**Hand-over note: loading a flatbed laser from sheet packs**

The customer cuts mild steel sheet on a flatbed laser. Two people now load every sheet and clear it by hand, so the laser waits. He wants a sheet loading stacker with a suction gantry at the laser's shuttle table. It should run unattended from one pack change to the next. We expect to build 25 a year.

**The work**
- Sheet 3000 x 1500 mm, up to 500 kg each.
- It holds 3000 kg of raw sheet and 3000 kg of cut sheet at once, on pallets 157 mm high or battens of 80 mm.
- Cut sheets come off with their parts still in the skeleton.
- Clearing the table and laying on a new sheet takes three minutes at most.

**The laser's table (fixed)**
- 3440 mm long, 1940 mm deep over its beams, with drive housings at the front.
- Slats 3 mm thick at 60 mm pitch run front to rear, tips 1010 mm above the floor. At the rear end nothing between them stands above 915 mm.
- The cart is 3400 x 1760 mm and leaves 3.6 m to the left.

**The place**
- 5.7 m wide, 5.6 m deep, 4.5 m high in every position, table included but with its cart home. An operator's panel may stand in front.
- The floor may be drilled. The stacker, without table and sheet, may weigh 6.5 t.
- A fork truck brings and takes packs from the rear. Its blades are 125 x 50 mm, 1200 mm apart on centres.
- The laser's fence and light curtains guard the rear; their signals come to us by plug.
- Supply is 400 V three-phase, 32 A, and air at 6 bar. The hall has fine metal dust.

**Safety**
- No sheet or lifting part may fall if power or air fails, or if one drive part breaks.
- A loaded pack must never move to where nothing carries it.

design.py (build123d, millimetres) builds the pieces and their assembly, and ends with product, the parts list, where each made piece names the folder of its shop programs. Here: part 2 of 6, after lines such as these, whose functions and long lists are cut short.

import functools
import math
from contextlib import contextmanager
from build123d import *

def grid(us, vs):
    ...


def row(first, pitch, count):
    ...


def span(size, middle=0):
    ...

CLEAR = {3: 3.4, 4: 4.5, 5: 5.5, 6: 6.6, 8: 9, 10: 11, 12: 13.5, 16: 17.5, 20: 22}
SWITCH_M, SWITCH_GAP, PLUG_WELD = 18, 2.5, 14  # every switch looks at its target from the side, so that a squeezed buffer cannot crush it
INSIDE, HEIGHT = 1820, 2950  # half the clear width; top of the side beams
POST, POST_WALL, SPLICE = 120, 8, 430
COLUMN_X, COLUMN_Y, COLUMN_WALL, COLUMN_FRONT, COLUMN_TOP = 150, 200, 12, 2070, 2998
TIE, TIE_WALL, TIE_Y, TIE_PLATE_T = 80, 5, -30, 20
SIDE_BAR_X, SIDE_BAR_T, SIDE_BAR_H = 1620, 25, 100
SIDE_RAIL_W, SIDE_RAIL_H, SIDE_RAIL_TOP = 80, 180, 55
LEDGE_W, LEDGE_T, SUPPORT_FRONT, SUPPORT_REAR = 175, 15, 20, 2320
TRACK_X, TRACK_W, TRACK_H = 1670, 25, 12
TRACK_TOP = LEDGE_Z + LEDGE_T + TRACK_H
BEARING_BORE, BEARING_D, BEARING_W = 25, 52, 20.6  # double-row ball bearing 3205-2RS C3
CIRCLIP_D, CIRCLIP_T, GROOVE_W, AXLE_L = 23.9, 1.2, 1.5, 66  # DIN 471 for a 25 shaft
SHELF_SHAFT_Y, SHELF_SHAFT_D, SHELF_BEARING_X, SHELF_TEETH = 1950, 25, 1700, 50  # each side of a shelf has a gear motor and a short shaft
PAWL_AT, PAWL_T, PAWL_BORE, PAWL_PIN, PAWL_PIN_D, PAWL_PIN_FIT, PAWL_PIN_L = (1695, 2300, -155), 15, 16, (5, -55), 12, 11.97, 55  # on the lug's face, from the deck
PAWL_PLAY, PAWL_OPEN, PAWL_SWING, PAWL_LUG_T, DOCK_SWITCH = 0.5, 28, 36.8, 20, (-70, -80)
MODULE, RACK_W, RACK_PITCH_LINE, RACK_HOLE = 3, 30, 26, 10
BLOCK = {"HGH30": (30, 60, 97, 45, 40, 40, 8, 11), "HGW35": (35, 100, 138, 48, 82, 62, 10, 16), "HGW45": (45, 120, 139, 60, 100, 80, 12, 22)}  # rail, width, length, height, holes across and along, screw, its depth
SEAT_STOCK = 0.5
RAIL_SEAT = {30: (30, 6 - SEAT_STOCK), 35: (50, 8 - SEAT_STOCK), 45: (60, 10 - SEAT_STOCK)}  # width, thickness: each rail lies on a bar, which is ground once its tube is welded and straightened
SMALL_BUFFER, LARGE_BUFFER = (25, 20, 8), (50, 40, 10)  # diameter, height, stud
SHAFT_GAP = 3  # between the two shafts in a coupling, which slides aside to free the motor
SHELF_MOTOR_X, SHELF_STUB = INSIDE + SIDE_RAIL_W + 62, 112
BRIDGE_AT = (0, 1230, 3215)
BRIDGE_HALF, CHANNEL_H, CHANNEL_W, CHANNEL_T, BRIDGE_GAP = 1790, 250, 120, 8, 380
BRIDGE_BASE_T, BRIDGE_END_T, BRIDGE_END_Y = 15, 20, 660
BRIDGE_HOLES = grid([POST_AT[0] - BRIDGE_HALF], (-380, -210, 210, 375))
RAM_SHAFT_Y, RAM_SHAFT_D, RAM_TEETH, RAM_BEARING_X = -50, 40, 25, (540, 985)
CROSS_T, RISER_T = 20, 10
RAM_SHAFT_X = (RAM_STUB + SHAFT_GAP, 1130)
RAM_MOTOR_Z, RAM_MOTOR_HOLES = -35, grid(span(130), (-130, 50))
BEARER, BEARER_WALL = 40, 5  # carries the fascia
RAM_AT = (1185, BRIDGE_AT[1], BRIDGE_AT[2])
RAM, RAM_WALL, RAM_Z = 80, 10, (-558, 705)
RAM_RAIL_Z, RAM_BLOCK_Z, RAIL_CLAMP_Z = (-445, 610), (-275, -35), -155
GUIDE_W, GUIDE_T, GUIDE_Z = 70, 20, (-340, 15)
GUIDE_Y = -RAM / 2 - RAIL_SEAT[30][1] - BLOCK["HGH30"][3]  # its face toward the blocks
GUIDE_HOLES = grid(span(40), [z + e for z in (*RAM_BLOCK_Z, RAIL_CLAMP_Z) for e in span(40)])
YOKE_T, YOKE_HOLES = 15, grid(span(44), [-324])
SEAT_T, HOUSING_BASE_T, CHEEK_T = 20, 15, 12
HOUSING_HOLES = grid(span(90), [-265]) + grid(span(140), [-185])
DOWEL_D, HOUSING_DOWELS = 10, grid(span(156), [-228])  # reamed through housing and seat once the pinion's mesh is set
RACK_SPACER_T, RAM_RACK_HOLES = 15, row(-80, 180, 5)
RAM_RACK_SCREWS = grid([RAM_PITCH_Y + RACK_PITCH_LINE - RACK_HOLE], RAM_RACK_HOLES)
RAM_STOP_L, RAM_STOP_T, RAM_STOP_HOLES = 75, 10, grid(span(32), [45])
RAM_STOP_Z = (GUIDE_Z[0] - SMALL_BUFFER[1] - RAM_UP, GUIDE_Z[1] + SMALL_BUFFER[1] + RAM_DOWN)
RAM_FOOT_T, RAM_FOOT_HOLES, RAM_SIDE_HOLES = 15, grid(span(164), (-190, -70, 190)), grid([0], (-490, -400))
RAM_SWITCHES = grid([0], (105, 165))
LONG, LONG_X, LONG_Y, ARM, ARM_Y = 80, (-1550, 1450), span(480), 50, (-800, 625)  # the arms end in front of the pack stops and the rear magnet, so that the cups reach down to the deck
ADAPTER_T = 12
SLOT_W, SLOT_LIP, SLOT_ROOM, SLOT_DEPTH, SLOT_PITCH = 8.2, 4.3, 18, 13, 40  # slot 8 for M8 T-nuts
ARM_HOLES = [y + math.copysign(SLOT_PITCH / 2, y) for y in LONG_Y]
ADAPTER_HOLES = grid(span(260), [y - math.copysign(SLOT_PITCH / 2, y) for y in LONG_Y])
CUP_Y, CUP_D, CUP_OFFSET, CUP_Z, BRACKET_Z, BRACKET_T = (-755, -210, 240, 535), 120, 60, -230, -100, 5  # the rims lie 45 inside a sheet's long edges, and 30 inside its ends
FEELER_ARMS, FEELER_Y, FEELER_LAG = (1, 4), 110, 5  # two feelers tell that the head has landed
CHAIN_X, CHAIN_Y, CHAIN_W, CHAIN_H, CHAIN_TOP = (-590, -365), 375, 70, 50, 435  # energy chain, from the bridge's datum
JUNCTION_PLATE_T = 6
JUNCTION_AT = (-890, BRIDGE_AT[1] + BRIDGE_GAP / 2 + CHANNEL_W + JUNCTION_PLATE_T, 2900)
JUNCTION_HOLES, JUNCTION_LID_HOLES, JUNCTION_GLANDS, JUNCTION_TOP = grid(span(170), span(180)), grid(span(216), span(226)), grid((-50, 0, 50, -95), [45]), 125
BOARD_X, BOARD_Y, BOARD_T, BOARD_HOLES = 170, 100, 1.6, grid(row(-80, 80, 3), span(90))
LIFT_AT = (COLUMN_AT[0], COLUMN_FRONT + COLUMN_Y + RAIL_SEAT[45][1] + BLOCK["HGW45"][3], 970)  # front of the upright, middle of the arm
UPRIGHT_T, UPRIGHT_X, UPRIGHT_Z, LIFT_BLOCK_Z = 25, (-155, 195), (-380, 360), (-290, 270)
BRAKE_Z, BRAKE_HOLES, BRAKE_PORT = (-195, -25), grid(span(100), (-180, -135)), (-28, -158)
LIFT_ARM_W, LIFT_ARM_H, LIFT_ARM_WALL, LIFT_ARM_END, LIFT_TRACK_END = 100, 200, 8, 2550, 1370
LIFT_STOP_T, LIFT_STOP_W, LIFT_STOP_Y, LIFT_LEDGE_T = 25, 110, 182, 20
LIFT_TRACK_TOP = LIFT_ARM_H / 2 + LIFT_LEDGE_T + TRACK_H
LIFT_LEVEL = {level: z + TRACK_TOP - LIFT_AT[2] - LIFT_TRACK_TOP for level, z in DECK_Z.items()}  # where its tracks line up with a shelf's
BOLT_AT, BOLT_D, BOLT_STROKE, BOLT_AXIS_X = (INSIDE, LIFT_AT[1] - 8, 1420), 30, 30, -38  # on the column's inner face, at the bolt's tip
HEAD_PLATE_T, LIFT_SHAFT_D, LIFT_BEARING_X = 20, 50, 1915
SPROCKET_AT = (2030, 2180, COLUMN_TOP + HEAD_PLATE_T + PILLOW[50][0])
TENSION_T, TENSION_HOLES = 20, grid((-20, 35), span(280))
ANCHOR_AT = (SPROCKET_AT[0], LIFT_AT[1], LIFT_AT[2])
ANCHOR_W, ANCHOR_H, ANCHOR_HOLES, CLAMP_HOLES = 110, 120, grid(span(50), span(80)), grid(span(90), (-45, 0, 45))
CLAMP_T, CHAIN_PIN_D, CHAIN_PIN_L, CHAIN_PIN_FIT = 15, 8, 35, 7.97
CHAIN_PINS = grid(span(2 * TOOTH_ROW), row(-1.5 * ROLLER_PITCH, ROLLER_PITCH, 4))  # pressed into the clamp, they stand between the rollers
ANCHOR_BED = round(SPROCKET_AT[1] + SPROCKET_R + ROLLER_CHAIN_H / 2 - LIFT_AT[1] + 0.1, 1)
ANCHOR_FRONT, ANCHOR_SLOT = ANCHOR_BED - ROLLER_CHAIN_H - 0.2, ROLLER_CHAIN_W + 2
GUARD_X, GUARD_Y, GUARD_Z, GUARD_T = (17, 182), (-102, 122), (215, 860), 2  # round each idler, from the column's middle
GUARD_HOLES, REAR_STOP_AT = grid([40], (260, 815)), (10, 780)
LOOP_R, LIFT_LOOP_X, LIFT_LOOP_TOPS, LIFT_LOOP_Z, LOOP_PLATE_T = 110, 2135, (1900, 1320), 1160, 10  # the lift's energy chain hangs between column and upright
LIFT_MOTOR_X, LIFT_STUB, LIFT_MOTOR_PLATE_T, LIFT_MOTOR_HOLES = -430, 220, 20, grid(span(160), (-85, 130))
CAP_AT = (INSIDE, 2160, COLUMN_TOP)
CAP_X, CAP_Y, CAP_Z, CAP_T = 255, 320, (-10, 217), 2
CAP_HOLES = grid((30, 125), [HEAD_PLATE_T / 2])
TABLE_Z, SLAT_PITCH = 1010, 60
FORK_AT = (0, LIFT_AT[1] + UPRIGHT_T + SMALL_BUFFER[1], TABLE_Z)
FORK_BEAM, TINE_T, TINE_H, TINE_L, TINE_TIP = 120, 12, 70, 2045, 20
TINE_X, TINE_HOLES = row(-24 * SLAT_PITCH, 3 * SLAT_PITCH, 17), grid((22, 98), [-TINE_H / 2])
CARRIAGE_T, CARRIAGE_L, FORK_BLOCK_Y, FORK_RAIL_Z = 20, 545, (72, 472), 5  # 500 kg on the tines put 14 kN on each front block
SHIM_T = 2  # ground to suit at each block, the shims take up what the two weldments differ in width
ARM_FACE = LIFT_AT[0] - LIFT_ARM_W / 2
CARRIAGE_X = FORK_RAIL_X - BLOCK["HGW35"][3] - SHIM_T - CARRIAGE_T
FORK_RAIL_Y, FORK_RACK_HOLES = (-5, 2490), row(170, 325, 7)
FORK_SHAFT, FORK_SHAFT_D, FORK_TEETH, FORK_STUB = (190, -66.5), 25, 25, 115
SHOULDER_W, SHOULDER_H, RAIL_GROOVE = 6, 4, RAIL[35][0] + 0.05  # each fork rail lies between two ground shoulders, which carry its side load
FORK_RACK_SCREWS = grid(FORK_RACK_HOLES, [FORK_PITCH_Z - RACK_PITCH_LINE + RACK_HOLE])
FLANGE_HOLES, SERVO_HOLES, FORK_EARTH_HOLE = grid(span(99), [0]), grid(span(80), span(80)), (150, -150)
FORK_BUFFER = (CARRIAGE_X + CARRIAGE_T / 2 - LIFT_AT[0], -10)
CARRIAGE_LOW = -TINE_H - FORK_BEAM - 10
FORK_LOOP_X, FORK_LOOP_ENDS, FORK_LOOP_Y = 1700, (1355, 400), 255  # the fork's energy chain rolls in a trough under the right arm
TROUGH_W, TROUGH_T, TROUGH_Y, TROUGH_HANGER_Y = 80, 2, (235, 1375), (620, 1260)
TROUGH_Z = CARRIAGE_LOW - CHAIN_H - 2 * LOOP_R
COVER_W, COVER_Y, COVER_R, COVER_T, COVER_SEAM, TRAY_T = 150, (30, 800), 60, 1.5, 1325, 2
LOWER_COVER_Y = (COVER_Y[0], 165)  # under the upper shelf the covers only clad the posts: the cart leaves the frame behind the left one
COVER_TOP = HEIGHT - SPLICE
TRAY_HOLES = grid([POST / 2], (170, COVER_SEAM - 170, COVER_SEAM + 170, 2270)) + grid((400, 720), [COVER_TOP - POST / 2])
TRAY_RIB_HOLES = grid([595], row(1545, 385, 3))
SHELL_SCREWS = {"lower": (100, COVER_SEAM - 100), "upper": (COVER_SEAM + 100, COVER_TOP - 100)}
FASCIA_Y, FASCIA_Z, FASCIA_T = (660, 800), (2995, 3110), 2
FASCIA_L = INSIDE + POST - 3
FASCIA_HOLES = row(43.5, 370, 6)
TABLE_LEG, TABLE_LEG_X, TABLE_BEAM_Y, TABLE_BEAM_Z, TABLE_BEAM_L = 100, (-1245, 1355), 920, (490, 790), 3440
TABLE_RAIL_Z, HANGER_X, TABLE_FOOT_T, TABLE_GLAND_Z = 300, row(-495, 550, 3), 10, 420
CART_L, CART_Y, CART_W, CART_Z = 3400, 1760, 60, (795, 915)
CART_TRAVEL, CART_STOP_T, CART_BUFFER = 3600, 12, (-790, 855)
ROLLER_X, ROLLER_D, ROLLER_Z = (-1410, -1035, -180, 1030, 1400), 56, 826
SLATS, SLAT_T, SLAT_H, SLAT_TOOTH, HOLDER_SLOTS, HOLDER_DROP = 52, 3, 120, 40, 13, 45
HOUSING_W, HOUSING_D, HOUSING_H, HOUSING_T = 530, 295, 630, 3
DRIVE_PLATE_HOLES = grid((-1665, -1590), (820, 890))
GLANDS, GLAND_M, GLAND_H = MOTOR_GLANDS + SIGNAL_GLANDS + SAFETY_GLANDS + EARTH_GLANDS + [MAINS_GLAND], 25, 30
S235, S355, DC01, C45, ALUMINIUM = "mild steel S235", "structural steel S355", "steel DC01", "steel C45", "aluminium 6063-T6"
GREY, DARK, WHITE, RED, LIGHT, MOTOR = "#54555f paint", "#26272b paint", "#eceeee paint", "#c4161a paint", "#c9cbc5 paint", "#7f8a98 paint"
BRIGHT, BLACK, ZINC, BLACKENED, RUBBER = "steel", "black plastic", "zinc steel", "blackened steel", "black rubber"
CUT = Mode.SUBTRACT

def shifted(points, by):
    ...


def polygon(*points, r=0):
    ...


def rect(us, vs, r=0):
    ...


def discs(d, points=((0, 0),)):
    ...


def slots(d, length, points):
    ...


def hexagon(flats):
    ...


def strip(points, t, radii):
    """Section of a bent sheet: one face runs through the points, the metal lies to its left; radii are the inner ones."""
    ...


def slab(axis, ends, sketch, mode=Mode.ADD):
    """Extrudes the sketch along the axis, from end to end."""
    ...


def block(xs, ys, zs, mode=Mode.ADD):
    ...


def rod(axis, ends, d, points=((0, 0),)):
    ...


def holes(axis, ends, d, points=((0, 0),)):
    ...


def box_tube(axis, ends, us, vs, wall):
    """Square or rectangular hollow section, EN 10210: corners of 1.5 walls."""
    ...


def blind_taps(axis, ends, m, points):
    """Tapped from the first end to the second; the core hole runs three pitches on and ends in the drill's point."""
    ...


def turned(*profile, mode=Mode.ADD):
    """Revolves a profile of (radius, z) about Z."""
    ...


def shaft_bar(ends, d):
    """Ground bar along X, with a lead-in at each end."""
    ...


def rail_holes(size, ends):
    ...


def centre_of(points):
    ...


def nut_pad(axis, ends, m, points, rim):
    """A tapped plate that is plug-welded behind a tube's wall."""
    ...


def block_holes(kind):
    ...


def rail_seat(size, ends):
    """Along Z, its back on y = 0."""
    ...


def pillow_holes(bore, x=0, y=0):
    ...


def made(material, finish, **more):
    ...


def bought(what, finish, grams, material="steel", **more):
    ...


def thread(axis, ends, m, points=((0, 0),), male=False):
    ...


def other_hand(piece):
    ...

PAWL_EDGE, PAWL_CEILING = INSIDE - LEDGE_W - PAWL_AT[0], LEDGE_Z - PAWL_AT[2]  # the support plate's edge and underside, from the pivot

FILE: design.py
@bought("double-row ball bearing 3205-2RS C3", BRIGHT, 70)
def make_wheel_bearing_inner():
    with BuildPart() as part:
        turned((BEARING_BORE / 2, 0), (19, 0), (19, BEARING_W), (BEARING_BORE / 2, BEARING_W))
    return part.part


@bought("circlip DIN 471 25 x 1.2", BLACKENED, 2, "spring steel", flexible=True)
def make_circlip():
    with BuildPart() as part:
        turned((CIRCLIP_D / 2, 0), (15.5, 0), (15.5, CIRCLIP_T), (CIRCLIP_D / 2, CIRCLIP_T))
        block(span(3), (0, 16), (0, CIRCLIP_T), CUT)
    return part.part


SHELF_PINION_X = SIDE_BAR_X - RACK_W / 2 - 4
SHELF_SHAFT_X = (SHELF_PINION_X - 48, SHELF_MOTOR_X - SHELF_STUB - SHAFT_GAP)


@made(C45, BRIGHT)
def make_shelf_shaft():
    with BuildPart() as part:
        shaft_bar([x - SHELF_PINION_X for x in SHELF_SHAFT_X], SHELF_SHAFT_D)
        holes("y", span(SHELF_SHAFT_D), 8, [(-30, 0)])
    return part.part


@made(S235, "#f29a0c paint")
def make_pallet_stop():
    with BuildPart() as part:
        slab("y", span(25), polygon((-25, 0), (40, 0), (40, 15), (15, 15), (15, 35), (-25, 35)))
        holes("z", (0, 35), CLEAR[8])
    return part.part


# ---------------------------------------------------------------- bridge
def channel(side):
    back, tip = side * BRIDGE_GAP / 2, side * (BRIDGE_GAP / 2 + CHANNEL_W)
    web = back + side * CHANNEL_T
    return polygon((back, 0), (tip, 0), (tip, -CHANNEL_T), (web, -CHANNEL_T), (web, CHANNEL_T - CHANNEL_H), (tip, CHANNEL_T - CHANNEL_H), (tip, -CHANNEL_H), (back, -CHANNEL_H))


@made(S235, GREY)
def make_bridge_beam():
    with BuildPart() as part:
        slab("x", span(2 * BRIDGE_HALF), channel(1))
    return part.part


@made(S235, GREY)
def make_bridge_base():
    with BuildPart() as part:
        slab("z", (0, BRIDGE_BASE_T), rect((-10, INSIDE + POST - BRIDGE_HALF - 3), (-530, 410), 5))
        holes("z", (0, BRIDGE_BASE_T), CLEAR[16], BRIDGE_HOLES)
    return part.part


@made(S235, GREY)
def make_bridge_end():
    with BuildPart() as part:
        slab("x", (0, BRIDGE_END_T), rect(span(BRIDGE_END_Y), (BRIDGE_BASE_T, BRIDGE_BASE_T + CHANNEL_H + 20)))
    return part.part


@made(S235, GREY)
def make_bridge_gusset():
    top = BRIDGE_BASE_T + CHANNEL_H + 15
    with BuildPart() as part:
        slab("y", span(12), polygon((BRIDGE_END_T, BRIDGE_BASE_T), (143, BRIDGE_BASE_T), (143, 50), (BRIDGE_END_T + 15, top), (BRIDGE_END_T, top)))
    return part.part


@made(S235, GREY)
def make_hoisting_lug():
    with BuildPart() as part:
        slab("y", span(15), polygon((0, -70), (70, -20), (70, 15), (45, 35), (0, 35)))
        holes("y", span(15), 26, [(36, 0)])
    return part.part


@made(S235, GREY)
def make_cross_plate():
    with BuildPart() as part:
        slab("z", (0, CROSS_T), rect(span(110), span(BRIDGE_GAP + 180), 5))
        holes("z", (0, CROSS_T), 16, pillow_holes(40, 0, RAM_SHAFT_Y))
    return part.part


@made(S235, BLACKENED)
def make_bearing_riser():
    with BuildPart() as part:
        slab("z", (0, RISER_T), rect(span(100), span(200), 5))
        holes("z", (0, RISER_T), CLEAR[16], pillow_holes(40))
    return part.part


@made(S235, GREY)
def make_ram_motor_plate():
    z = RAM_MOTOR_Z - 15, RAM_MOTOR_Z
    with BuildPart() as part:
        slab("z", z, rect(span(260), span(BRIDGE_GAP)))
        holes("z", z, CLEAR[12], RAM_MOTOR_HOLES)
    return part.part


@made(S235, GREY)
def make_housing_seat():
    with BuildPart() as part:
        slab("z", (0, SEAT_T), rect(span(280), (-440, -155), 5))
        holes("z", (0, SEAT_T), 16, HOUSING_HOLES)
        holes("z", (0, SEAT_T), DOWEL_D, HOUSING_DOWELS)
    return part.part


@made(S235, GREY)
def make_seat_gusset():
    tip, web, low = -BRIDGE_GAP / 2 - CHANNEL_W, -BRIDGE_GAP / 2 - CHANNEL_T, CHANNEL_T - CHANNEL_H + 0.5
    with BuildPart() as part:
        slab("x", span(10), polygon((-430, 0), (tip - 0.5, 0), (tip - 0.5, -CHANNEL_T - 0.5), (web, -CHANNEL_T - 0.5), (web, low), (tip, low), (tip - 20, -110), (-430, -20)))
    return part.part


BEARER_Y, BEARER_Z = (5, 5 + BEARER), (-FASCIA_T - BEARER, -FASCIA_T)


@made(S235, GREY)
def make_fascia_bearer():
    with BuildPart() as part:
        box_tube("x", span(2 * FASCIA_L - 20), BEARER_Y, BEARER_Z, BEARER_WALL)
        holes("z", (BEARER_Z[1] - BEARER_WALL, BEARER_Z[1]), 5, grid([s * (x + 1) for s in (-1, 1) for x in FASCIA_HOLES], [sum(BEARER_Y) / 2]))
    return part.part


@made(S235, GREY)
def make_outrigger():
    with BuildPart() as part:
        box_tube("y", (BEARER_Y[1], BRIDGE_AT[1] - BRIDGE_GAP / 2 - CHANNEL_T - FASCIA_Y[0]), span(BEARER), BEARER_Z, 3)
    return part.part


CHAIN_END_HOLES = grid(span(40, CHAIN_Y), [20])


@made(S235, GREY)
def make_chain_post():
    with BuildPart() as part:
        slab("x", (-8, 0), rect((BRIDGE_GAP / 2 + CHANNEL_T, CHAIN_Y + CHAIN_W / 2), (-15, 70)))
        holes("x", (-8, 0), CLEAR[6], CHAIN_END_HOLES)
    return part.part


@made(S235, GREY)
def make_junction_plate():
    with BuildPart() as part:
        slab("y", (-JUNCTION_PLATE_T, 0), rect(span(246), (-128, BRIDGE_AT[2] - JUNCTION_AT[2] - 2), 5))
        holes("y", (-JUNCTION_PLATE_T, 0), 6, JUNCTION_HOLES)
    return part.part


RAM_PINION_X = RAM_AT[0] - RAM / 2 - RACK_SPACER_T - RACK_W / 2


@made(C45, BRIGHT)
def make_ram_shaft():
    with BuildPart() as part:
        shaft_bar([x - RAM_PINION_X for x in RAM_SHAFT_X], RAM_SHAFT_D)
        holes("z", span(RAM_SHAFT_D), 12, [(-32, 0)])
    return part.part


# ---------------------------------------------------------------- ram housings and rams
@made(S235, GREY)
def make_housing_base():
    z = SEAT_T, SEAT_T + HOUSING_BASE_T
    with BuildPart() as part:
        slab("z", z, rect(span(190), (-290, -155), 10))
        holes("z", z, CLEAR[16], HOUSING_HOLES)
        holes("z", z, DOWEL_D, HOUSING_DOWELS)
    return part.part


@made(S235, MOTOR)
def make_housing_cheek():
    base, front = SEAT_T + HOUSING_BASE_T, GUIDE_Y - GUIDE_T
    with BuildPart() as part:
        slab("x", (0, CHEEK_T), polygon((-235, base), (-235, base + 15), (-170, 130), (-50, 130), (-50, 45), (GUIDE_Y - 5, 10), (GUIDE_Y - 5, -205), (front - 10, -205), (-145, -15), (-145, base)))
    return part.part


@made(S235, MOTOR)
def make_housing_bar():
    with BuildPart() as part:
        slab("z", (0, 20), rect(span(GUIDE_W), span(30)))
    return part.part


@made(S355, DARK)
def make_guide_plate():
    y = GUIDE_Y - GUIDE_T, GUIDE_Y
    with BuildPart() as part:
        slab("y", y, rect(span(GUIDE_W), GUIDE_Z))
        holes("y", y, CLEAR[8], GUIDE_HOLES)
        holes("y", y, 8, YOKE_HOLES)
        for end, way in zip(GUIDE_Z, (1, -1)):
            blind_taps("z", (end, end + way * 13), SMALL_BUFFER[2], [(0, sum(y) / 2)])
    return part.part


@made(S235, DARK)
def make_guide_yoke():
    y = GUIDE_Y - GUIDE_T - YOKE_T, GUIDE_Y - GUIDE_T
    half = [(40, -308), (48, -280), (125, -280), (125, -338)]
    with BuildPart() as part:
        slab("y", y, polygon(*half, *[(-x, z) for x, z in half[::-1]], r=4))
        holes("y", y, CLEAR[8], YOKE_HOLES)
    return part.part


@made(S235, GREY, threads=thread("x", (0, 6), SWITCH_M, RAM_SWITCHES))
def make_switch_plate():
    with BuildPart() as part:
        slab("x", (0, 6), polygon((-110, 70), (25, 70), (25, 190), (-30, 190), (-110, 120), r=5))
        holes("x", (0, 6), SWITCH_M, RAM_SWITCHES)
    return part.part


@made(S235, RED)
def make_switch_flag():
    with BuildPart() as part:
        slab("x", (0, 5), rect(span(30), span(30)))
    return part.part


@made(S355, RED)
def make_ram():
    front = -RAM / 2, RAM_WALL - RAM / 2
    with BuildPart() as part:
        box_tube("z", RAM_Z, span(RAM), span(RAM), RAM_WALL)
        holes("y", front, 8, grid([0], rail_holes(30, RAM_RAIL_Z)))
        holes("y", front, 10, [(x, z + way * v) for z, way in zip(RAM_STOP_Z, (-1, 1)) for x, v in RAM_STOP_HOLES])
        for side in (-1, 1):
            holes("x", (side * RAM / 2, side * (RAM / 2 - RAM_WALL)), 10, RAM_SIDE_HOLES)
    return part.part


@made(S235, RED)
def make_ram_rail_seat():
    with BuildPart() as part:
        rail_seat(30, RAM_RAIL_Z)
    return part.part


@made(S235, RED)
def make_ram_cap():
    with BuildPart() as part:
        slab("z", (0, 8), rect(span(RAM + 4), span(RAM + 4), 10))
    return part.part


@made(S355, RED)
def make_rack_spacer():
    with BuildPart() as part:
        slab("x", (-RACK_SPACER_T, 0), rect((-18, 24), (RAM_RACK_HOLES[0] - 50, RAM_RACK_HOLES[-1] + 40)))
        holes("x", (-RACK_SPACER_T, 0), 8, RAM_RACK_SCREWS)
    return part.part


@made(S235, BLACKENED)
def make_ram_stop():
    leg, t = RAM_STOP_L, RAM_STOP_T
    with BuildPart() as part:
        slab("x", span(64), polygon((0, 0), (0, leg), (-t, leg), (-t, t), (-leg, t), (-leg, 0)))
        holes("y", (-t, 0), CLEAR[10], RAM_STOP_HOLES)
    return part.part


@made(S235, BLACKENED)
def make_stop_gusset():
    leg, t = RAM_STOP_L - 4, RAM_STOP_T
    with BuildPart() as part:
        slab("x", span(10), polygon((-t, t), (-t, leg), (-t - 8, leg), (-leg, t + 8), (-leg, t)))
    return part.part


@made(S235, RED)
def make_ram_foot():
    with BuildPart() as part:
        slab("z", (-RAM_FOOT_T, 0), rect(span(214), span(440), 8))
        holes("z", (-RAM_FOOT_T, 0), CLEAR[10], RAM_FOOT_HOLES)
    return part.part


@made(S235, RED)
def make_foot_cheek():
    with BuildPart() as part:
        slab("x", (0, 10), polygon((-200, 0), (200, 0), (200, 20), (95, 90), (50, 200), (-50, 200), (-95, 90), (-200, 20)))
        holes("x", (0, 10), CLEAR[10], shifted(RAM_SIDE_HOLES, (0, -RAM_Z[0])))
    return part.part


@made(S235, RED)
def make_foot_rib():
    with BuildPart() as part:
        slab("y", (40, 50), polygon((0, 0), (50, 0), (50, 90), (15, 170), (0, 170)))
    return part.part


# ---------------------------------------------------------------- suction frame
@made(S235, DARK)
def make_adapter_plate():
    with BuildPart() as part:
        slab("z", (0, ADAPTER_T), rect(span(296), span(520), 8))
        holes("z", (0, ADAPTER_T), CLEAR[8], ADAPTER_HOLES)
        holes("z", (0, ADAPTER_T), 10, RAM_FOOT_HOLES)
    return part.part


def slotted_outline(size, slots):
    """Outline of a square aluminium profile; slots lists the places of the T-slots on its bottom, right, top and left side."""
    half, points = size / 2, []
    slot = [(SLOT_W / 2, 0), (SLOT_W / 2, SLOT_LIP), (SLOT_ROOM / 2, SLOT_LIP), (SLOT_ROOM / 2, SLOT_LIP + 3.5), (SLOT_W / 2 + 0.4, SLOT_DEPTH)]
    for side, places in enumerate(slots):
        edge = [(-half + 0.6, 0.6), (-half + 2, 0), *[p for at in places for p in [(at - u, v) for u, v in slot] + [(at + u, v) for u, v in slot[::-1]]], (half - 2, 0)]
        points += [(round((z := complex(u, v - half) * 1j ** side).real, 2), round(z.imag, 2)) for u, v in edge]
    return points


def octagon(size, corner):
    half = size / 2
    return [(round((z := complex(u, -half) * 1j ** side).real, 2), round(z.imag, 2)) for side in range(4) for u in (corner - half, half - corner)]


LONG_SECTION = slotted_outline(LONG, [span(SLOT_PITCH)] * 4), octagon(46, 4)
ARM_SECTION = slotted_outline(ARM, [(), (0,), (0,), (0,)]), octagon(16, 3)


@made(ALUMINIUM, "aluminium")
def make_long_profile():
    with BuildPart() as part:
        slab("x", LONG_X, polygon(*LONG_SECTION[0]))
        slab("x", LONG_X, polygon(*LONG_SECTION[1]), CUT)
    return part.part


@made(ALUMINIUM, "aluminium")
def make_cup_arm():
    with BuildPart() as part:
        slab("y", ARM_Y, polygon(*ARM_SECTION[0]))
        slab("y", ARM_Y, polygon(*ARM_SECTION[1]), CUT)
        holes("z", span(ARM), CLEAR[8], grid([0], ARM_HOLES))
    return part.part


@bought("end cap for profile 50 x 50", BLACK, 12, "PA6")
def make_arm_cap():
    with BuildPart() as part:
        slab("y", (-4, 0), rect(span(ARM), span(ARM), 3))
        slab("y", (0, 10), polygon(*octagon(16.06, 3)))
    return part.part


@bought("T-slot nut M8, slot 8", ZINC, 10, threads=thread("z", (-SLOT_LIP, -SLOT_LIP - 7), 8))
def make_slot_nut():
    with BuildPart() as part:
        slab("x", span(20), polygon((-8, -SLOT_LIP), (8, -SLOT_LIP), (8, -SLOT_LIP - 3.5), (5, -SLOT_LIP - 7), (-5, -SLOT_LIP - 7), (-8, -SLOT_LIP - 3.5)))
        holes("z", (-SLOT_DEPTH, 0), 8)
    return part.part


@made(S355, ZINC)
def make_cup_bracket():
    with BuildPart() as part:
        slab("y", span(40), strip([(ARM / 2, -8), (ARM / 2, BRACKET_Z), (CUP_OFFSET + 22, BRACKET_Z)], BRACKET_T, 10))
        holes("x", (ARM / 2, ARM / 2 + BRACKET_T), CLEAR[8], [(0, -ARM / 2)])
        holes("z", (BRACKET_Z, BRACKET_Z + BRACKET_T), 20.5, [(CUP_OFFSET, 0)])
    return part.part


CUP = "suction cup 120 NBR with self-closing flow valve, on spring plunger M20, 30 stroke, G1/8"  # plunger and guide are drawn as one
STEM_TOP, PORT_D, PORT_L, ELBOW_H, ELBOW_L = BRACKET_Z + 46, 9.7, 8, 18, 22


def port_thread(male):
    return [{"male": male, "d": PORT_D, "pitch": 0.907, "from": [0, 0, STEM_TOP], "to": [0, 0, STEM_TOP - PORT_L + 2 * male]}]  # G1/8


@bought(CUP, "aluminium", 620, threads=thread("z", (BRACKET_Z, BRACKET_Z + 32), 20, male=True) + port_thread(False))
def make_cup_stem():
    back = CUP_Z + 12
    coils = [p for z in row(back + 48, 12, 5) for p in ((7, z), (11, z + 2), (11, z + 5), (7, z + 7))]
    with BuildPart() as part:
        turned((2.5, back), (54, back), (54, back + 8), (40, back + 16), (14, back + 20), (14, back + 40), (7, back + 40), *coils, (7, BRACKET_Z - 10), (16, BRACKET_Z - 10), (16, BRACKET_Z),
               (10, BRACKET_Z), (10, BRACKET_Z + 32), (7, BRACKET_Z + 32), (7, STEM_TOP), (PORT_D / 2, STEM_TOP), (PORT_D / 2, STEM_TOP - PORT_L), (2.5, STEM_TOP - PORT_L))
        slab("z", (back + 20, back + 40), Face(hexagon(30).outer_wire(), [discs(12)[0].outer_wire()]))  # the flow valve shuts off a cup that finds no sheet; its ball is not drawn
    return part.part


@bought("swivel push-in elbow G1/8 for 8 mm hose", BLACK, 12, "brass", threads=port_thread(True))
def make_hose_elbow():
    """For the cups under the long profiles, whose hoses cannot rise."""
    level = STEM_TOP + ELBOW_H / 2
    with BuildPart() as part:
        rod("z", (STEM_TOP - PORT_L + 2, STEM_TOP), PORT_D)
        rod("z", (STEM_TOP, STEM_TOP + ELBOW_H), 16)
        rod("y", (0, ELBOW_L), 14, [(0, level)])
        holes("z", (STEM_TOP - PORT_L, level), 5)
        holes("y", (-3, ELBOW_L), 8, [(0, level)])
    return part.part


FILTER_TOP = STEM_TOP + 62


@bought("straight push-in fitting G1/8 with in-line vacuum filter, for 8 mm hose", "#e4e2dc plastic", 30, "PC", threads=port_thread(True))
def make_hose_filter():
    with BuildPart() as part:
        turned((2.5, STEM_TOP - PORT_L + 2), (PORT_D / 2, STEM_TOP - PORT_L + 2), (PORT_D / 2, STEM_TOP), (7, STEM_TOP), (7, STEM_TOP + 14), (9, STEM_TOP + 16), (9, FILTER_TOP - 12), (7, FILTER_TOP - 10), (7, FILTER_TOP),
               (4, FILTER_TOP), (4, FILTER_TOP - 16), (2.5, FILTER_TOP - 16))
    return part.part


@bought("sheet contact feeler M20 with switch 24 V, trips at 5, 40 overtravel", "chrome", 220, "brass", threads=thread("z", (BRACKET_Z, BRACKET_Z + 32), 20, male=True))
def make_contact_feeler():
    tip = CUP_Z + FEELER_LAG
    with BuildPart() as part:
        turned((0, tip), (8, tip), (8, tip + 6), (4, tip + 8), (4, tip + 55), (10, tip + 55), (10, BRACKET_Z - 10), (16, BRACKET_Z - 10), (16, BRACKET_Z), (10, BRACKET_Z), (10, BRACKET_Z + 32), (6, BRACKET_Z + 32), (6, STEM_TOP), (0, STEM_TOP))  # rod and body are drawn as one
    return part.part


@bought("heavy washer DIN 7349 M8", ZINC, 9)
def make_heavy_washer():
    with BuildPart() as part:
        turned((4.2, 0), (10.5, 0), (10.5, 4), (4.2, 4))
    return part.part


@bought(CUP, "#1e9be6 rubber", 70, "rubber NBR")
def make_suction_cup():
    with BuildPart() as part:
        turned((2.5, CUP_Z + 12), (56, CUP_Z + 12), (CUP_D / 2, CUP_Z + 2), (CUP_D / 2, CUP_Z), (55, CUP_Z), (46, CUP_Z + 7), (2.5, CUP_Z + 7))
    return part.part


@made(S235, ZINC)
def make_chain_bracket():
    rear = LONG_Y[1] + LONG / 2
    with BuildPart() as part:
        slab("z", (0, 75), strip([(0, CHAIN_Y + CHAIN_W / 2), (0, rear), (70, rear)], 4, 4))
        holes("x", (0, 4), CLEAR[6], shifted(CHAIN_END_HOLES, (0, 15)))
        holes("y", (rear, rear + 4), CLEAR[8], grid([45], span(SLOT_PITCH, LONG / 2)))
    return part.part


@bought("compact vacuum ejector 24 V 2 W, normally open, with suction and blow-off valves, check valve, filter and vacuum switch", BLACK, 450, "PA6-GF30")
def make_ejector():
    with BuildPart() as part:
        block((-45, 45), (-30, 0), (-20, 20))
        block((-65, 65), (-4, 0), (-12, 12))
        block((-20, 20), (-34, -30), (-12, 12))
        holes("y", (-4, 0), CLEAR[8], grid(span(110), [0]))
    return part.part


@bought("vacuum distributor, 5 push-in ports 8 mm", "aluminium", 90, "aluminium")
def make_hose_block():
    with BuildPart() as part:
        block(span(30), (-30, 30), (0, 30))
        block(span(30), (30, 52), (0, 4))
        holes("z", (0, 4), CLEAR[8], [(0, 41)])
    return part.part


@made("FR4", "green")
def make_valve_board():
    with BuildPart() as part:
        slab("z", (0, BOARD_T), rect(span(BOARD_X), span(BOARD_Y)))
        holes("z", (0, BOARD_T), 3.2, BOARD_HOLES)
    return part.part


# ---------------------------------------------------------------- lift
LIFT_BLOCK_HOLES = [(u, z + v) for z in LIFT_BLOCK_Z for u, v in block_holes("HGW45")] + [(u, side * v) for side in (-1, 1) for u, v in BRAKE_HOLES]
FORK_ON_LIFT = (FORK_AT[1] - LIFT_AT[1], FORK_AT[2] - LIFT_AT[2])
LIFT_TRACK_FRONT = SUPPORT_REAR + 5 - LIFT_AT[1]
FORK_IN_SWITCH, CARRIAGE_TOP = (FORK_BUFFER[0], 90), 56
BOLT_SLOT_TOPS = [BOLT_AT[2] + BOLT_D / 2 - LIFT_AT[2] - level + 0.1 for level in LIFT_LEVEL.values()]


@made(S355, GREY)
def make_upright():
    y = 0, UPRIGHT_T
    with BuildPart() as part:
        slab("y", y, rect(UPRIGHT_X, UPRIGHT_Z, 15))
        holes("y", y, 15, LIFT_BLOCK_HOLES)  # wide, so that the blocks find their rails' distance before they are tightened
        holes("y", y, CLEAR[12], shifted(ANCHOR_HOLES, (ANCHOR_AT[0] - LIFT_AT[0], 0)) + [BRAKE_PORT])
        holes("y", y, SMALL_BUFFER[2], [FORK_BUFFER])
        slab("y", y, [rect(span(BOLT_D + 5, BOLT_AT[0] + BOLT_AXIS_X - LIFT_AT[0]), (top - BOLT_D - 10, top), 12) for top in BOLT_SLOT_TOPS], CUT)
    return part.part


@made(S355, GREY)
def make_lift_arm_right():
    wall = -LIFT_ARM_W / 2, LIFT_ARM_WALL - LIFT_ARM_W / 2
    with BuildPart() as part:
        box_tube("y", (UPRIGHT_T, LIFT_ARM_END), span(LIFT_ARM_W), span(LIFT_ARM_H), LIFT_ARM_WALL)
        holes("x", wall, 8, shifted(grid(rail_holes(35, FORK_RAIL_Y), [FORK_RAIL_Z]) + FORK_RACK_SCREWS, FORK_ON_LIFT))
    return part.part


@made(S355, GREY)
def make_lift_arm_left():
    with BuildPart() as part:
        other_hand(make_lift_arm_right())
    return part.part


@made(S355, GREY)
def make_lift_knee():
    root = LIFT_ARM_H / 2
    with BuildPart() as part:
        slab("x", span(15), polygon((UPRIGHT_T, root), (625, root), (625, root + 20), (UPRIGHT_T + 20, root + 250), (UPRIGHT_T, root + 250)))
    return part.part


CAM_T, CAM_BASE = 15, PAWL_PIN[0] - PAWL_PIN_D  # ledge and cam pass a shut pawl's pin by half its diameter
PAWL_ON_LIFT = (PAWL_AT[0], LIFT_AT[1], LIFT_AT[2] + LIFT_TRACK_TOP - TRACK_TOP + PAWL_AT[2])  # where a pivot lies when the tracks are in line


@made(S355, GREY, threads=thread("z", (LIFT_ARM_H / 2, LIFT_ARM_H / 2 + LIFT_LEDGE_T), SWITCH_M, [FORK_IN_SWITCH]))
def make_lift_ledge():
    inner, z = INSIDE - LEDGE_W - LIFT_AT[0], (LIFT_ARM_H / 2, LIFT_ARM_H / 2 + LIFT_LEDGE_T)
    notch = PAWL_AT[0] + CAM_BASE - LIFT_AT[0]
    with BuildPart() as part:
        slab("z", z, polygon((inner, LIFT_TRACK_FRONT), (notch, LIFT_TRACK_FRONT), (notch, UPRIGHT_T), (-22, UPRIGHT_T), (-22, LIFT_TRACK_END), (inner, LIFT_TRACK_END)))
        holes("z", z, SWITCH_M, [FORK_IN_SWITCH])
    return part.part


@made(S355, GREY)
def make_pawl_cam():
    """Its crest swings a pawl down, and its finger stands before that level's dock switch."""
    pin = Vector(PAWL_PIN).rotate(Axis.Z, PAWL_OPEN)
    crest, (low, high), top = round(pin.X - PAWL_PIN_D / 2), span(16, round(pin.Y)), TRACK_TOP - TRACK_H - LIFT_LEDGE_T - PAWL_AT[2]
    ramp, finger = round((crest - CAM_BASE) / math.tan(math.radians(30))), span(20, DOCK_SWITCH[1])
    with BuildPart() as part:
        slab("y", (-CAM_T, 0), polygon((PAWL_EDGE, top), (CAM_BASE, top), (CAM_BASE, high + ramp), (crest, high), (crest, low), (CAM_BASE, low - ramp), (PAWL_EDGE, low - ramp),
                                       (PAWL_EDGE, finger[0]), (DOCK_SWITCH[0] - 15, finger[0]), (DOCK_SWITCH[0] - 15, finger[1]), (PAWL_EDGE, finger[1])))
    return part.part


@made(S355, GREY)
def make_lift_track():
    with BuildPart() as part:
        slab("y", (LIFT_TRACK_FRONT, LIFT_TRACK_END), rect(span(TRACK_W), (-TRACK_H, 0)))
    return part.part


@made(S235, GREY)
def make_fork_rail_seat():
    w, t = RAIL_SEAT[35]
    with BuildPart() as part:
        rail_seat(35, FORK_RAIL_Y)
        for side in (-1, 1):
            block((side * RAIL_GROOVE / 2, side * w / 2), (t, t + SEAT_STOCK), FORK_RAIL_Y)
    return part.part


@made(S235, GREY)
def make_rail_shoulder():
    with BuildPart() as part:
        block(span(SHOULDER_W - SEAT_STOCK), (0, SHOULDER_H), FORK_RAIL_Y)
    return part.part


@made(S235, GREY)
def make_arm_end():
    with BuildPart() as part:
        slab("y", (0, 15), rect((-135, LIFT_ARM_W / 2 + 8), span(LIFT_ARM_H + 16), 8))
        holes("y", (0, 15), SMALL_BUFFER[2], [FORK_BUFFER])
    return part.part


@made(S235, GREY)
def make_lift_tie():
    with BuildPart() as part:
        box_tube("x", span(2 * INSIDE - 20), (0, TIE), span(TIE), TIE_WALL)
    return part.part


@made(S355, BLACKENED)
def make_chain_anchor():
    with BuildPart() as part:
        block(span(ANCHOR_W), (ANCHOR_FRONT, 0), span(ANCHOR_H))
        block(span(ANCHOR_SLOT), (ANCHOR_FRONT, ANCHOR_BED), span(ANCHOR_H), CUT)
        blind_taps("y", (0, -24), 12, ANCHOR_HOLES)
        blind_taps("y", (ANCHOR_FRONT, ANCHOR_FRONT + 18), 8, CLAMP_HOLES)
    return part.part


@made(S355, BLACKENED)
def make_chain_clamp():
    with BuildPart() as part:
        slab("y", (-CLAMP_T, 0), rect(span(ANCHOR_W), span(ANCHOR_H), 4))
        holes("y", (-CLAMP_T, 0), CLEAR[8], CLAMP_HOLES)
        holes("y", (-CLAMP_T, 0), CHAIN_PIN_FIT, CHAIN_PINS)
    return part.part


@bought("hardened dowel pin ISO 8734 8 x 35", BRIGHT, 14)
def make_chain_pin():
    with BuildPart() as part:
        rod("y", (0, CHAIN_PIN_L), CHAIN_PIN_D)
    return part.part


@made(S235, ZINC)
def make_tension_plate():
    with BuildPart() as part:
        slab("x", (0, TENSION_T), rect((-45, 60), span(370), 10))
        slab("x", (0, TENSION_T), [rect(span(15, y), span(44, z), 7) for y, z in TENSION_HOLES], CUT)
        holes("x", (0, TENSION_T), 16)
    return part.part


@made(DC01, GREY)
def make_idler_guard_right():
    (near, far), (front, rear) = GUARD_X, GUARD_Y
    with BuildPart() as part:
        slab("z", GUARD_Z, strip([(near, front), (far, front), (far, rear), (COLUMN_X / 2 + 5, rear)], GUARD_T, 2))
        holes("y", (front, front + GUARD_T), CLEAR[6], GUARD_HOLES)
        holes("x", (far - GUARD_T, far), 22.3, [REAR_STOP_AT])  # IEC 60947-5-1 mounting hole
    return part.part


@made(DC01, GREY)
def make_idler_guard_left():
    with BuildPart() as part:
        other_hand(make_idler_guard_right())
    return part.part


@made(DC01, GREY)
def make_guard_floor():
    with BuildPart() as part:
        slab("z", (GUARD_Z[0] - GUARD_T, GUARD_Z[0]), rect((COLUMN_X / 2 + TENSION_T + 13, GUARD_X[1]), GUARD_Y, 4))
    return part.part


LOOP_HOLES = grid(span(40), [-20])

def loop_plate(reach):
    """Carries an end of the lift's energy chain."""
    slab("y", (0, LOOP_PLATE_T), rect((-reach, CHAIN_W / 2), (-60, 0)))
    holes("y", (0, LOOP_PLATE_T), CLEAR[6], LOOP_HOLES)


@made(S235, GREY)
def make_loop_bearer():
    with BuildPart() as part:
        loop_plate(LIFT_LOOP_X - INSIDE - SIDE_RAIL_W - 15)
    return part.part


@made(S235, GREY)
def make_loop_ear():
    with BuildPart() as part:
        loop_plate(LIFT_LOOP_X - LIFT_AT[0] - UPRIGHT_X[1])
    return part.part


FORK_LOOP_HOLES = [grid(span(40), [y - 20]) for y in FORK_LOOP_ENDS]


@made(DC01, GREY)
def make_loop_trough():
    x = TROUGH_W / 2
    with BuildPart() as part:
        slab("y", TROUGH_Y, strip([(-x, 30), (-x, -TROUGH_T), (x, -TROUGH_T), (x, 30)], TROUGH_T, 2))
        holes("z", (-TROUGH_T, 0), CLEAR[6], FORK_LOOP_HOLES[0])
    return part.part


@made(S235, GREY)
def make_trough_hanger():
    (inner, outer), top = span(40, LIFT_AT[0] - FORK_LOOP_X), LIFT_AT[2] - LIFT_ARM_H / 2 - FORK_AT[2] - TROUGH_Z
    with BuildPart() as part:
        slab("y", span(6), polygon((-TROUGH_W / 2, -TROUGH_T), (-TROUGH_W / 2, -30), (outer, -30), (outer, top), (inner, top), (inner, -TROUGH_T)))
    return part.part


SPROCKET_W, SPROCKET_PIN = 48, -46


def lift_shaft(side):
    shaft_bar((LIFT_MOTOR_X + side * (LIFT_STUB + SHAFT_GAP), side * (SPROCKET_AT[0] + SPROCKET_W / 2)), LIFT_SHAFT_D)
    holes("z", span(LIFT_SHAFT_D), 16, [(side * (SPROCKET_AT[0] + SPROCKET_PIN), 0)])


@made(C45, BRIGHT)
def make_lift_shaft_right():
    with BuildPart() as part:
        lift_shaft(1)
    return part.part


@made(C45, BRIGHT)
def make_lift_shaft_left():
    with BuildPart() as part:
        lift_shaft(-1)
    return part.part


@made(DC01, MOTOR)
def make_cap_hood():
    y = CAP_Y / 2
    with BuildPart() as part:
        slab("x", (0, CAP_X - CAP_T), strip([(y, CAP_Z[0]), (y, CAP_Z[1]), (-y, CAP_Z[1]), (-y, CAP_Z[0])], CAP_T, 2))
        holes("y", span(CAP_Y), CLEAR[6], CAP_HOLES)
    return part.part


@made(DC01, MOTOR)
def make_cap_side():
    with BuildPart() as part:
        slab("x", (0, CAP_T), rect(span(CAP_Y), CAP_Z, 4))
    return part.part


@made(DC01, MOTOR)
def make_cap_slotted_side():
    y, z = SPROCKET_AT[1] - CAP_AT[1], SPROCKET_AT[2] - CAP_AT[2]
    with BuildPart() as part:
        slab("x", (0, CAP_T), rect(span(CAP_Y), (0, CAP_Z[1]), 4))
        slab("x", (0, CAP_T), rect(span(LIFT_SHAFT_D + 10, y), (-40, round(z) + 30), 25), CUT)
    return part.part


# ---------------------------------------------------------------- fork
FORK_BLOCK_HOLES = [(y + v, FORK_RAIL_Z + u) for y in FORK_BLOCK_Y for u, v in block_holes("HGW35")]


@made(S355, RED)
def make_fork_beam():
    with BuildPart() as part:
        box_tube("x", span(2 * CARRIAGE_X), (0, FORK_BEAM), (-TINE_H - FORK_BEAM, -TINE_H), 8)
    return part.part


@made(S355, RED)
def make_carriage_plate():
    x, heel = (0, CARRIAGE_T), FORK_LOOP_ENDS[1]
    with BuildPart() as part:
        slab("x", x, polygon((0, CARRIAGE_LOW), (heel + 10, CARRIAGE_LOW), (heel + 70, -TINE_H), (CARRIAGE_L, -TINE_H), (CARRIAGE_L, CARRIAGE_TOP), (0, CARRIAGE_TOP), r=5))
        holes("x", x, CLEAR[10], FORK_BLOCK_HOLES)
        holes("x", x, 52, [FORK_SHAFT])
        holes("x", x, 15, FORK_RACK_SCREWS[:1])  # lets the key reach the rack's first screw
        holes("x", x, 12, shifted(FLANGE_HOLES, FORK_SHAFT))
    return part.part


@made(S235, BRIGHT)
def make_fitting_shim():
    _, w, length = BLOCK["HGW35"][:3]
    with BuildPart() as part:
        slab("x", (0, SHIM_T), rect(span(length - 24), span(w), 3))
        holes("x", (0, SHIM_T), CLEAR[10], [(v, u) for u, v in block_holes("HGW35")])
    return part.part


@made(S235, RED)
def make_loop_driver():
    with BuildPart() as part:
        slab("z", (0, LOOP_PLATE_T), rect((-CHAIN_W / 2, CARRIAGE_X - FORK_LOOP_X), (FORK_LOOP_ENDS[1] - 60, FORK_LOOP_ENDS[1])))
        holes("z", (0, LOOP_PLATE_T), CLEAR[6], FORK_LOOP_HOLES[1])
    return part.part


@made(S355, RED)
def make_tine_lug():
    x = TINE_T / 2, TINE_T / 2 + 15
    with BuildPart() as part:
        slab("x", x, rect((0, FORK_BEAM), (-TINE_H, -5)))
        holes("x", x, 12, TINE_HOLES)
    return part.part


@made(S355, DARK)
def make_tine():
    with BuildPart() as part:
        slab("x", span(TINE_T), polygon((FORK_BEAM, 0), (40 - TINE_L, 0), (-TINE_L, -6), (-TINE_L, -TINE_TIP), (0, -TINE_H), (FORK_BEAM, -TINE_H)))
        holes("x", span(TINE_T), CLEAR[12], TINE_HOLES)
    return part.part


@made(S235, RED)
def make_servo_bracket():
    with BuildPart() as part:
        slab("x", (-12, 0), polygon((FORK_BEAM, -180), (170, -180), (250, -125), (250, -8), (130, -8), (FORK_BEAM, -TINE_H - 10)))
        slab("x", (-12, 0), rect((FORK_SHAFT[0] - 23, 300), span(46, FORK_SHAFT[1]), 22), CUT)  # the servo comes out to the rear
        holes("x", (-12, 0), CLEAR[8], shifted(SERVO_HOLES, FORK_SHAFT))
        holes("x", (-12, 0), 8, [FORK_EARTH_HOLE])
    return part.part


@made(C45, BRIGHT)
def make_fork_shaft():
    with BuildPart() as part:
        shaft_bar((FORK_STUB + SHAFT_GAP, ARM_FACE - 4), FORK_SHAFT_D)
    return part.part


# ---------------------------------------------------------------- covers
SHELL_SCREW_X, TRAY_LIP, TRAY_Z, TRAY_BAR_T = 18, 35, (20, COVER_TOP - 10), 5
TRAY_LIP_HOLES = grid([SHELL_SCREW_X], SHELL_SCREWS["lower"] + SHELL_SCREWS["upper"])
REAR_LIPS = (LOWER_COVER_Y[1], TRAY_LIP_HOLES[:2]), (COVER_Y[1], TRAY_LIP_HOLES[2:])


def cover_tray(ends, ys, fixings, screws):
    front, rear = ys[0] + COVER_T, ys[1] - COVER_T
    slab("z", ends, strip([(TRAY_LIP, rear), (0, rear), (0, front)], TRAY_T, 2))
    holes("x", (0, TRAY_T), CLEAR[8], fixings)
    holes("y", ys, CLEAR[6], grid([SHELL_SCREW_X], screws))


@made(DC01, WHITE)
def make_cover_tray_right():
    with BuildPart() as part:
        cover_tray((COVER_SEAM + TRAY_Z[0], TRAY_Z[1]), COVER_Y, TRAY_HOLES[2:], SHELL_SCREWS["upper"])
        holes("x", (0, TRAY_T), CLEAR[5], TRAY_RIB_HOLES)
    return part.part


@made(DC01, WHITE)
def make_cover_tray_left():
    with BuildPart() as part:
        other_hand(make_cover_tray_right())
    return part.part


@made(DC01, WHITE)
def make_lower_tray():
    with BuildPart() as part:
        cover_tray((TRAY_Z[0], COVER_SEAM - TRAY_Z[0]), LOWER_COVER_Y, TRAY_HOLES[:2], SHELL_SCREWS["lower"])
    return part.part


@made(S235, WHITE)
def make_tray_rib():
    (y, low), (_, high) = TRAY_RIB_HOLES[0], TRAY_RIB_HOLES[-1]
    with BuildPart() as part:
        slab("x", (TRAY_T, TRAY_T + 8), rect(span(16, y), (low - 50, high + 50)))
        holes("x", (TRAY_T, TRAY_T + 8), 5, TRAY_RIB_HOLES)
    return part.part


@made(S235, GREY)
def make_nut_plate():
    with BuildPart() as part:
        slab("y", span(TRAY_BAR_T), rect(span(22), span(50), 2))
        holes("y", span(TRAY_BAR_T), 5)
    return part.part


@made(S235, WHITE)
def make_tray_bar():
    with BuildPart() as part:
        slab("y", (0, TRAY_BAR_T), rect((TRAY_T, 2 * SHELL_SCREW_X - TRAY_T), TRAY_Z))
        holes("y", (0, TRAY_BAR_T), 5, TRAY_LIP_HOLES)
    return part.part


def cover_shell(ends, ys, screws):
    slab("z", ends, strip([(1, ys[0]), (COVER_W, ys[0]), (COVER_W, ys[1]), (1, ys[1])], COVER_T, (COVER_R - COVER_T, 2)))
    holes("y", ys, CLEAR[6], grid([SHELL_SCREW_X], screws))


@made(DC01, WHITE)
def make_lower_shell():
    with BuildPart() as part:
        cover_shell((1, COVER_SEAM - 1), LOWER_COVER_Y, SHELL_SCREWS["lower"])
    return part.part


@made(DC01, WHITE)
def make_upper_shell():
    with BuildPart() as part:
        cover_shell((COVER_SEAM + COVER_T, COVER_TOP - COVER_T), COVER_Y, SHELL_SCREWS["upper"])
    return part.part


@made(DC01, WHITE)
def make_cover_lid():
    with BuildPart() as part:
        slab("z", (-COVER_T, 0), rect((1, COVER_W), COVER_Y))
        fillet(part.edges().filter_by(Axis.Z).group_by(Axis.X)[-1].sort_by(Axis.Y)[0], COVER_R)
    return part.part


@made(DC01, WHITE)
def make_fascia_end():
    y, h = (FASCIA_Y[1] - FASCIA_Y[0]) / 2, FASCIA_Z[1] - HEIGHT
    with BuildPart() as part:
        slab("z", (0, h - COVER_T), strip([(1, -y), (COVER_W, -y), (COVER_W, y), (1, y)], COVER_T, 2))
    return part.part


@made(DC01, WHITE)
def make_fascia_end_lid():
    with BuildPart() as part:
        slab("z", (-COVER_T, 0), rect((1, COVER_W), span(FASCIA_Y[1] - FASCIA_Y[0]), 3.5))
    return part.part


FASCIA_JOINT_X, FASCIA_LIP_Y = 30, 18


@made(DC01, WHITE)
def make_fascia():
    depth, low = FASCIA_Y[1] - FASCIA_Y[0], FASCIA_Z[0] - FASCIA_Z[1]
    with BuildPart() as part:
        slab("x", (0, FASCIA_L), strip([(depth, 0), (0, 0), (0, low), (30, low)], FASCIA_T, 2))
        slab("z", (-FASCIA_T, 0), slots(6, 10, grid(FASCIA_HOLES, [sum(BEARER_Y) / 2])), CUT)
        holes("z", (low, low + FASCIA_T), CLEAR[6], grid((FASCIA_JOINT_X, FASCIA_L - FASCIA_JOINT_X), [FASCIA_LIP_Y]))
    return part.part


@made(S235, GREY)
def make_fascia_joint():
    with BuildPart() as part:
        slab("z", (-6, 0), rect(span(105), (2, 50), 4))
        holes("z", (-6, 0), 5, grid(span(2 * FASCIA_JOINT_X + 2), [FASCIA_LIP_Y]))
    return part.part


# ---------------------------------------------------------------- shuttle table
TABLE_FRONT = -TABLE_BEAM_Y - TABLE_LEG / 2
TABLE_TRACK_Y, ROLLER_PAD_T = CART_Y / 2 + 30, 15


@made(S235, GREY)
def make_table_leg():
    with BuildPart() as part:
        box_tube("z", (TABLE_FOOT_T, TABLE_BEAM_Z[0]), span(TABLE_LEG), span(TABLE_LEG), 5)
        holes("x", (TABLE_LEG / 2 - 5, TABLE_LEG / 2), GLAND_M, [(0, TABLE_GLAND_Z)])
    return part.part


@made(S235, GREY)
def make_table_foot():
    with BuildPart() as part:
        slab("z", (0, TABLE_FOOT_T), rect(span(210), span(TABLE_LEG + 20), 8))
        holes("z", (0, TABLE_FOOT_T), CLEAR[12], grid(span(165), [0]))  # for M12 floor anchors
    return part.part


@made(S235, GREY)
def make_table_beam():
    with BuildPart() as part:
        box_tube("x", span(TABLE_BEAM_L), span(TABLE_LEG), TABLE_BEAM_Z, 4)
    return part.part


@made(S235, GREY)
def make_table_rail():
    with BuildPart() as part:
        box_tube("x", (TABLE_LEG_X[0] + TABLE_LEG / 2, TABLE_LEG_X[1] - TABLE_LEG / 2), span(TABLE_LEG), span(TABLE_LEG), 4)
    return part.part


@made(S235, GREY)
def make_table_cross_rail():
    with BuildPart() as part:
        box_tube("y", span(2 * TABLE_BEAM_Y - TABLE_LEG), span(TABLE_LEG), span(TABLE_LEG), 4)
    return part.part


@made(S235, DARK)
def make_scrap_tray():
    with BuildPart() as part:
        slab("z", (0, 2), rect((TABLE_LEG_X[0] - 30, TABLE_LEG_X[1] + 30), span(2 * TABLE_BEAM_Y - TABLE_LEG - 0.6)))
    return part.part


@made(S355, "#9c8f7a paint")
def make_table_track():
    with BuildPart() as part:
        slab("x", span(TABLE_BEAM_L - 30), rect(span(20), (TABLE_BEAM_Z[1], ROLLER_Z - ROLLER_D / 2)))
    return part.part


@made(S235, GREY)
def make_cart_stop():
    outer, (inner, z) = -TABLE_BEAM_Y - TABLE_LEG / 2 + 4, CART_BUFFER
    top = TABLE_BEAM_Z[1]
    with BuildPart() as part:
        slab("x", (0, CART_STOP_T), polygon((outer, top - 110), (outer + TABLE_LEG, top - 110), (inner + 25, z - 25), (inner + 25, z + 25), (inner - 25, z + 25), (outer, top - 4), r=4))
        holes("x", (0, CART_STOP_T), SMALL_BUFFER[2], [CART_BUFFER])
    return part.part


HOUSING_SIDE = [(0, HOUSING_H), (75 - HOUSING_D, HOUSING_H), (-HOUSING_D, HOUSING_H - 20), (-HOUSING_D, 0)]


@made(S235, GREY)
def make_table_housing():
    with BuildPart() as part:
        slab("x", span(HOUSING_W - 2 * HOUSING_T), strip(HOUSING_SIDE, HOUSING_T, 3))
    return part.part


@made(S235, GREY)
def make_table_housing_side():
    with BuildPart() as part:
        slab("x", span(HOUSING_T), polygon(*HOUSING_SIDE, (0, 0)))
    return part.part


@made(S235, MOTOR)
def make_clevis_lug():
    with BuildPart() as part:
        slab("x", span(12), polygon((0, -45), (0, 35), (-55, 35), (-75, 15), (-75, -15), (-55, -35)))
        holes("x", span(12), 20, [(-45, 0)])
    return part.part


@made(S235, MOTOR)
def make_table_rib():
    with BuildPart() as part:
        slab("x", span(12), polygon((0, -110), (0, 20), (-30, 20), (-70, -90), (-70, -110)))
    return part.part


@made(S235, MOTOR)
def make_cable_hanger():
    with BuildPart() as part:
        slab("y", (0, 25), polygon((-22, 0), (-22, -30), (-34, -30), (-34, -48), (34, -48), (34, -30), (22, -30), (22, 0)))
    return part.part


@made(S235, GREY)
def make_cart_beam():
    with BuildPart() as part:
        box_tube("x", span(CART_L), (0, CART_W), CART_Z, 4)
        holes("y", (0, 4), CLEAR[8], DRIVE_PLATE_HOLES)
        holes("y", (0, 4), PLUG_WELD, [centre_of(DRIVE_PLATE_HOLES)])
    return part.part


@made(S235, GREY)
def make_cart_nut_pad():
    with BuildPart() as part:
        nut_pad("y", (4, 14), 8, DRIVE_PLATE_HOLES, 14)
    return part.part


@made(S235, GREY)
def make_cart_end():
    with BuildPart() as part:
        box_tube("y", span(CART_Y - 2 * CART_W), span(CART_W), CART_Z, 4)
    return part.part


@made(S235, "#6d6e78 paint")
def make_roller_pad():
    with BuildPart() as part:
        slab("y", span(ROLLER_PAD_T), rect(span(210), (-18, 42), 4))
        holes("y", span(ROLLER_PAD_T), 12)
    return part.part


@bought("stud track roller 56, M12", BLACKENED, 380, threads=thread("z", (0, -14), 12, male=True))
def make_cart_roller():
    with BuildPart() as part:
        turned((0, -14), (6, -14), (6, 0), (12, 0), (12, 3), (ROLLER_D / 2, 3), (ROLLER_D / 2, 27), (12, 27), (12, 29), (0, 29))
        slab("z", (23, 29), hexagon(8), CUT)
    return part.part


@bought("stud track roller 56 with two flanges, for a track of 20, M12", BLACKENED, 420, threads=thread("z", (0, -14), 12, male=True))
def make_cart_guide_roller():
    """The front row, which keeps the cart on its tracks."""
    r, flange = ROLLER_D / 2, ROLLER_D / 2 + 5
    with BuildPart() as part:
        turned((0, -14), (6, -14), (6, 0), (12, 0), (12, 1), (flange, 1), (flange, 3.5), (r, 4.5), (r, 25.5), (flange, 26.5), (flange, 29), (12, 29), (12, 31), (0, 31))
        slab("z", (25, 31), hexagon(8), CUT)
    return part.part


@made(S235, BLACKENED)
def make_cart_drive_plate():
    with BuildPart() as part:
        slab("y", (-10, 0), rect((-1760, -1560), (CART_Z[0] + 6, CART_Z[1]), 5))
        holes("y", (-10, 0), CLEAR[8], DRIVE_PLATE_HOLES)
    return part.part


HOLDER_L, HOLDER_T, HOLDER_Z = HOLDER_SLOTS * SLAT_PITCH, 6, (-40, 70)  # from the bottom of its slots
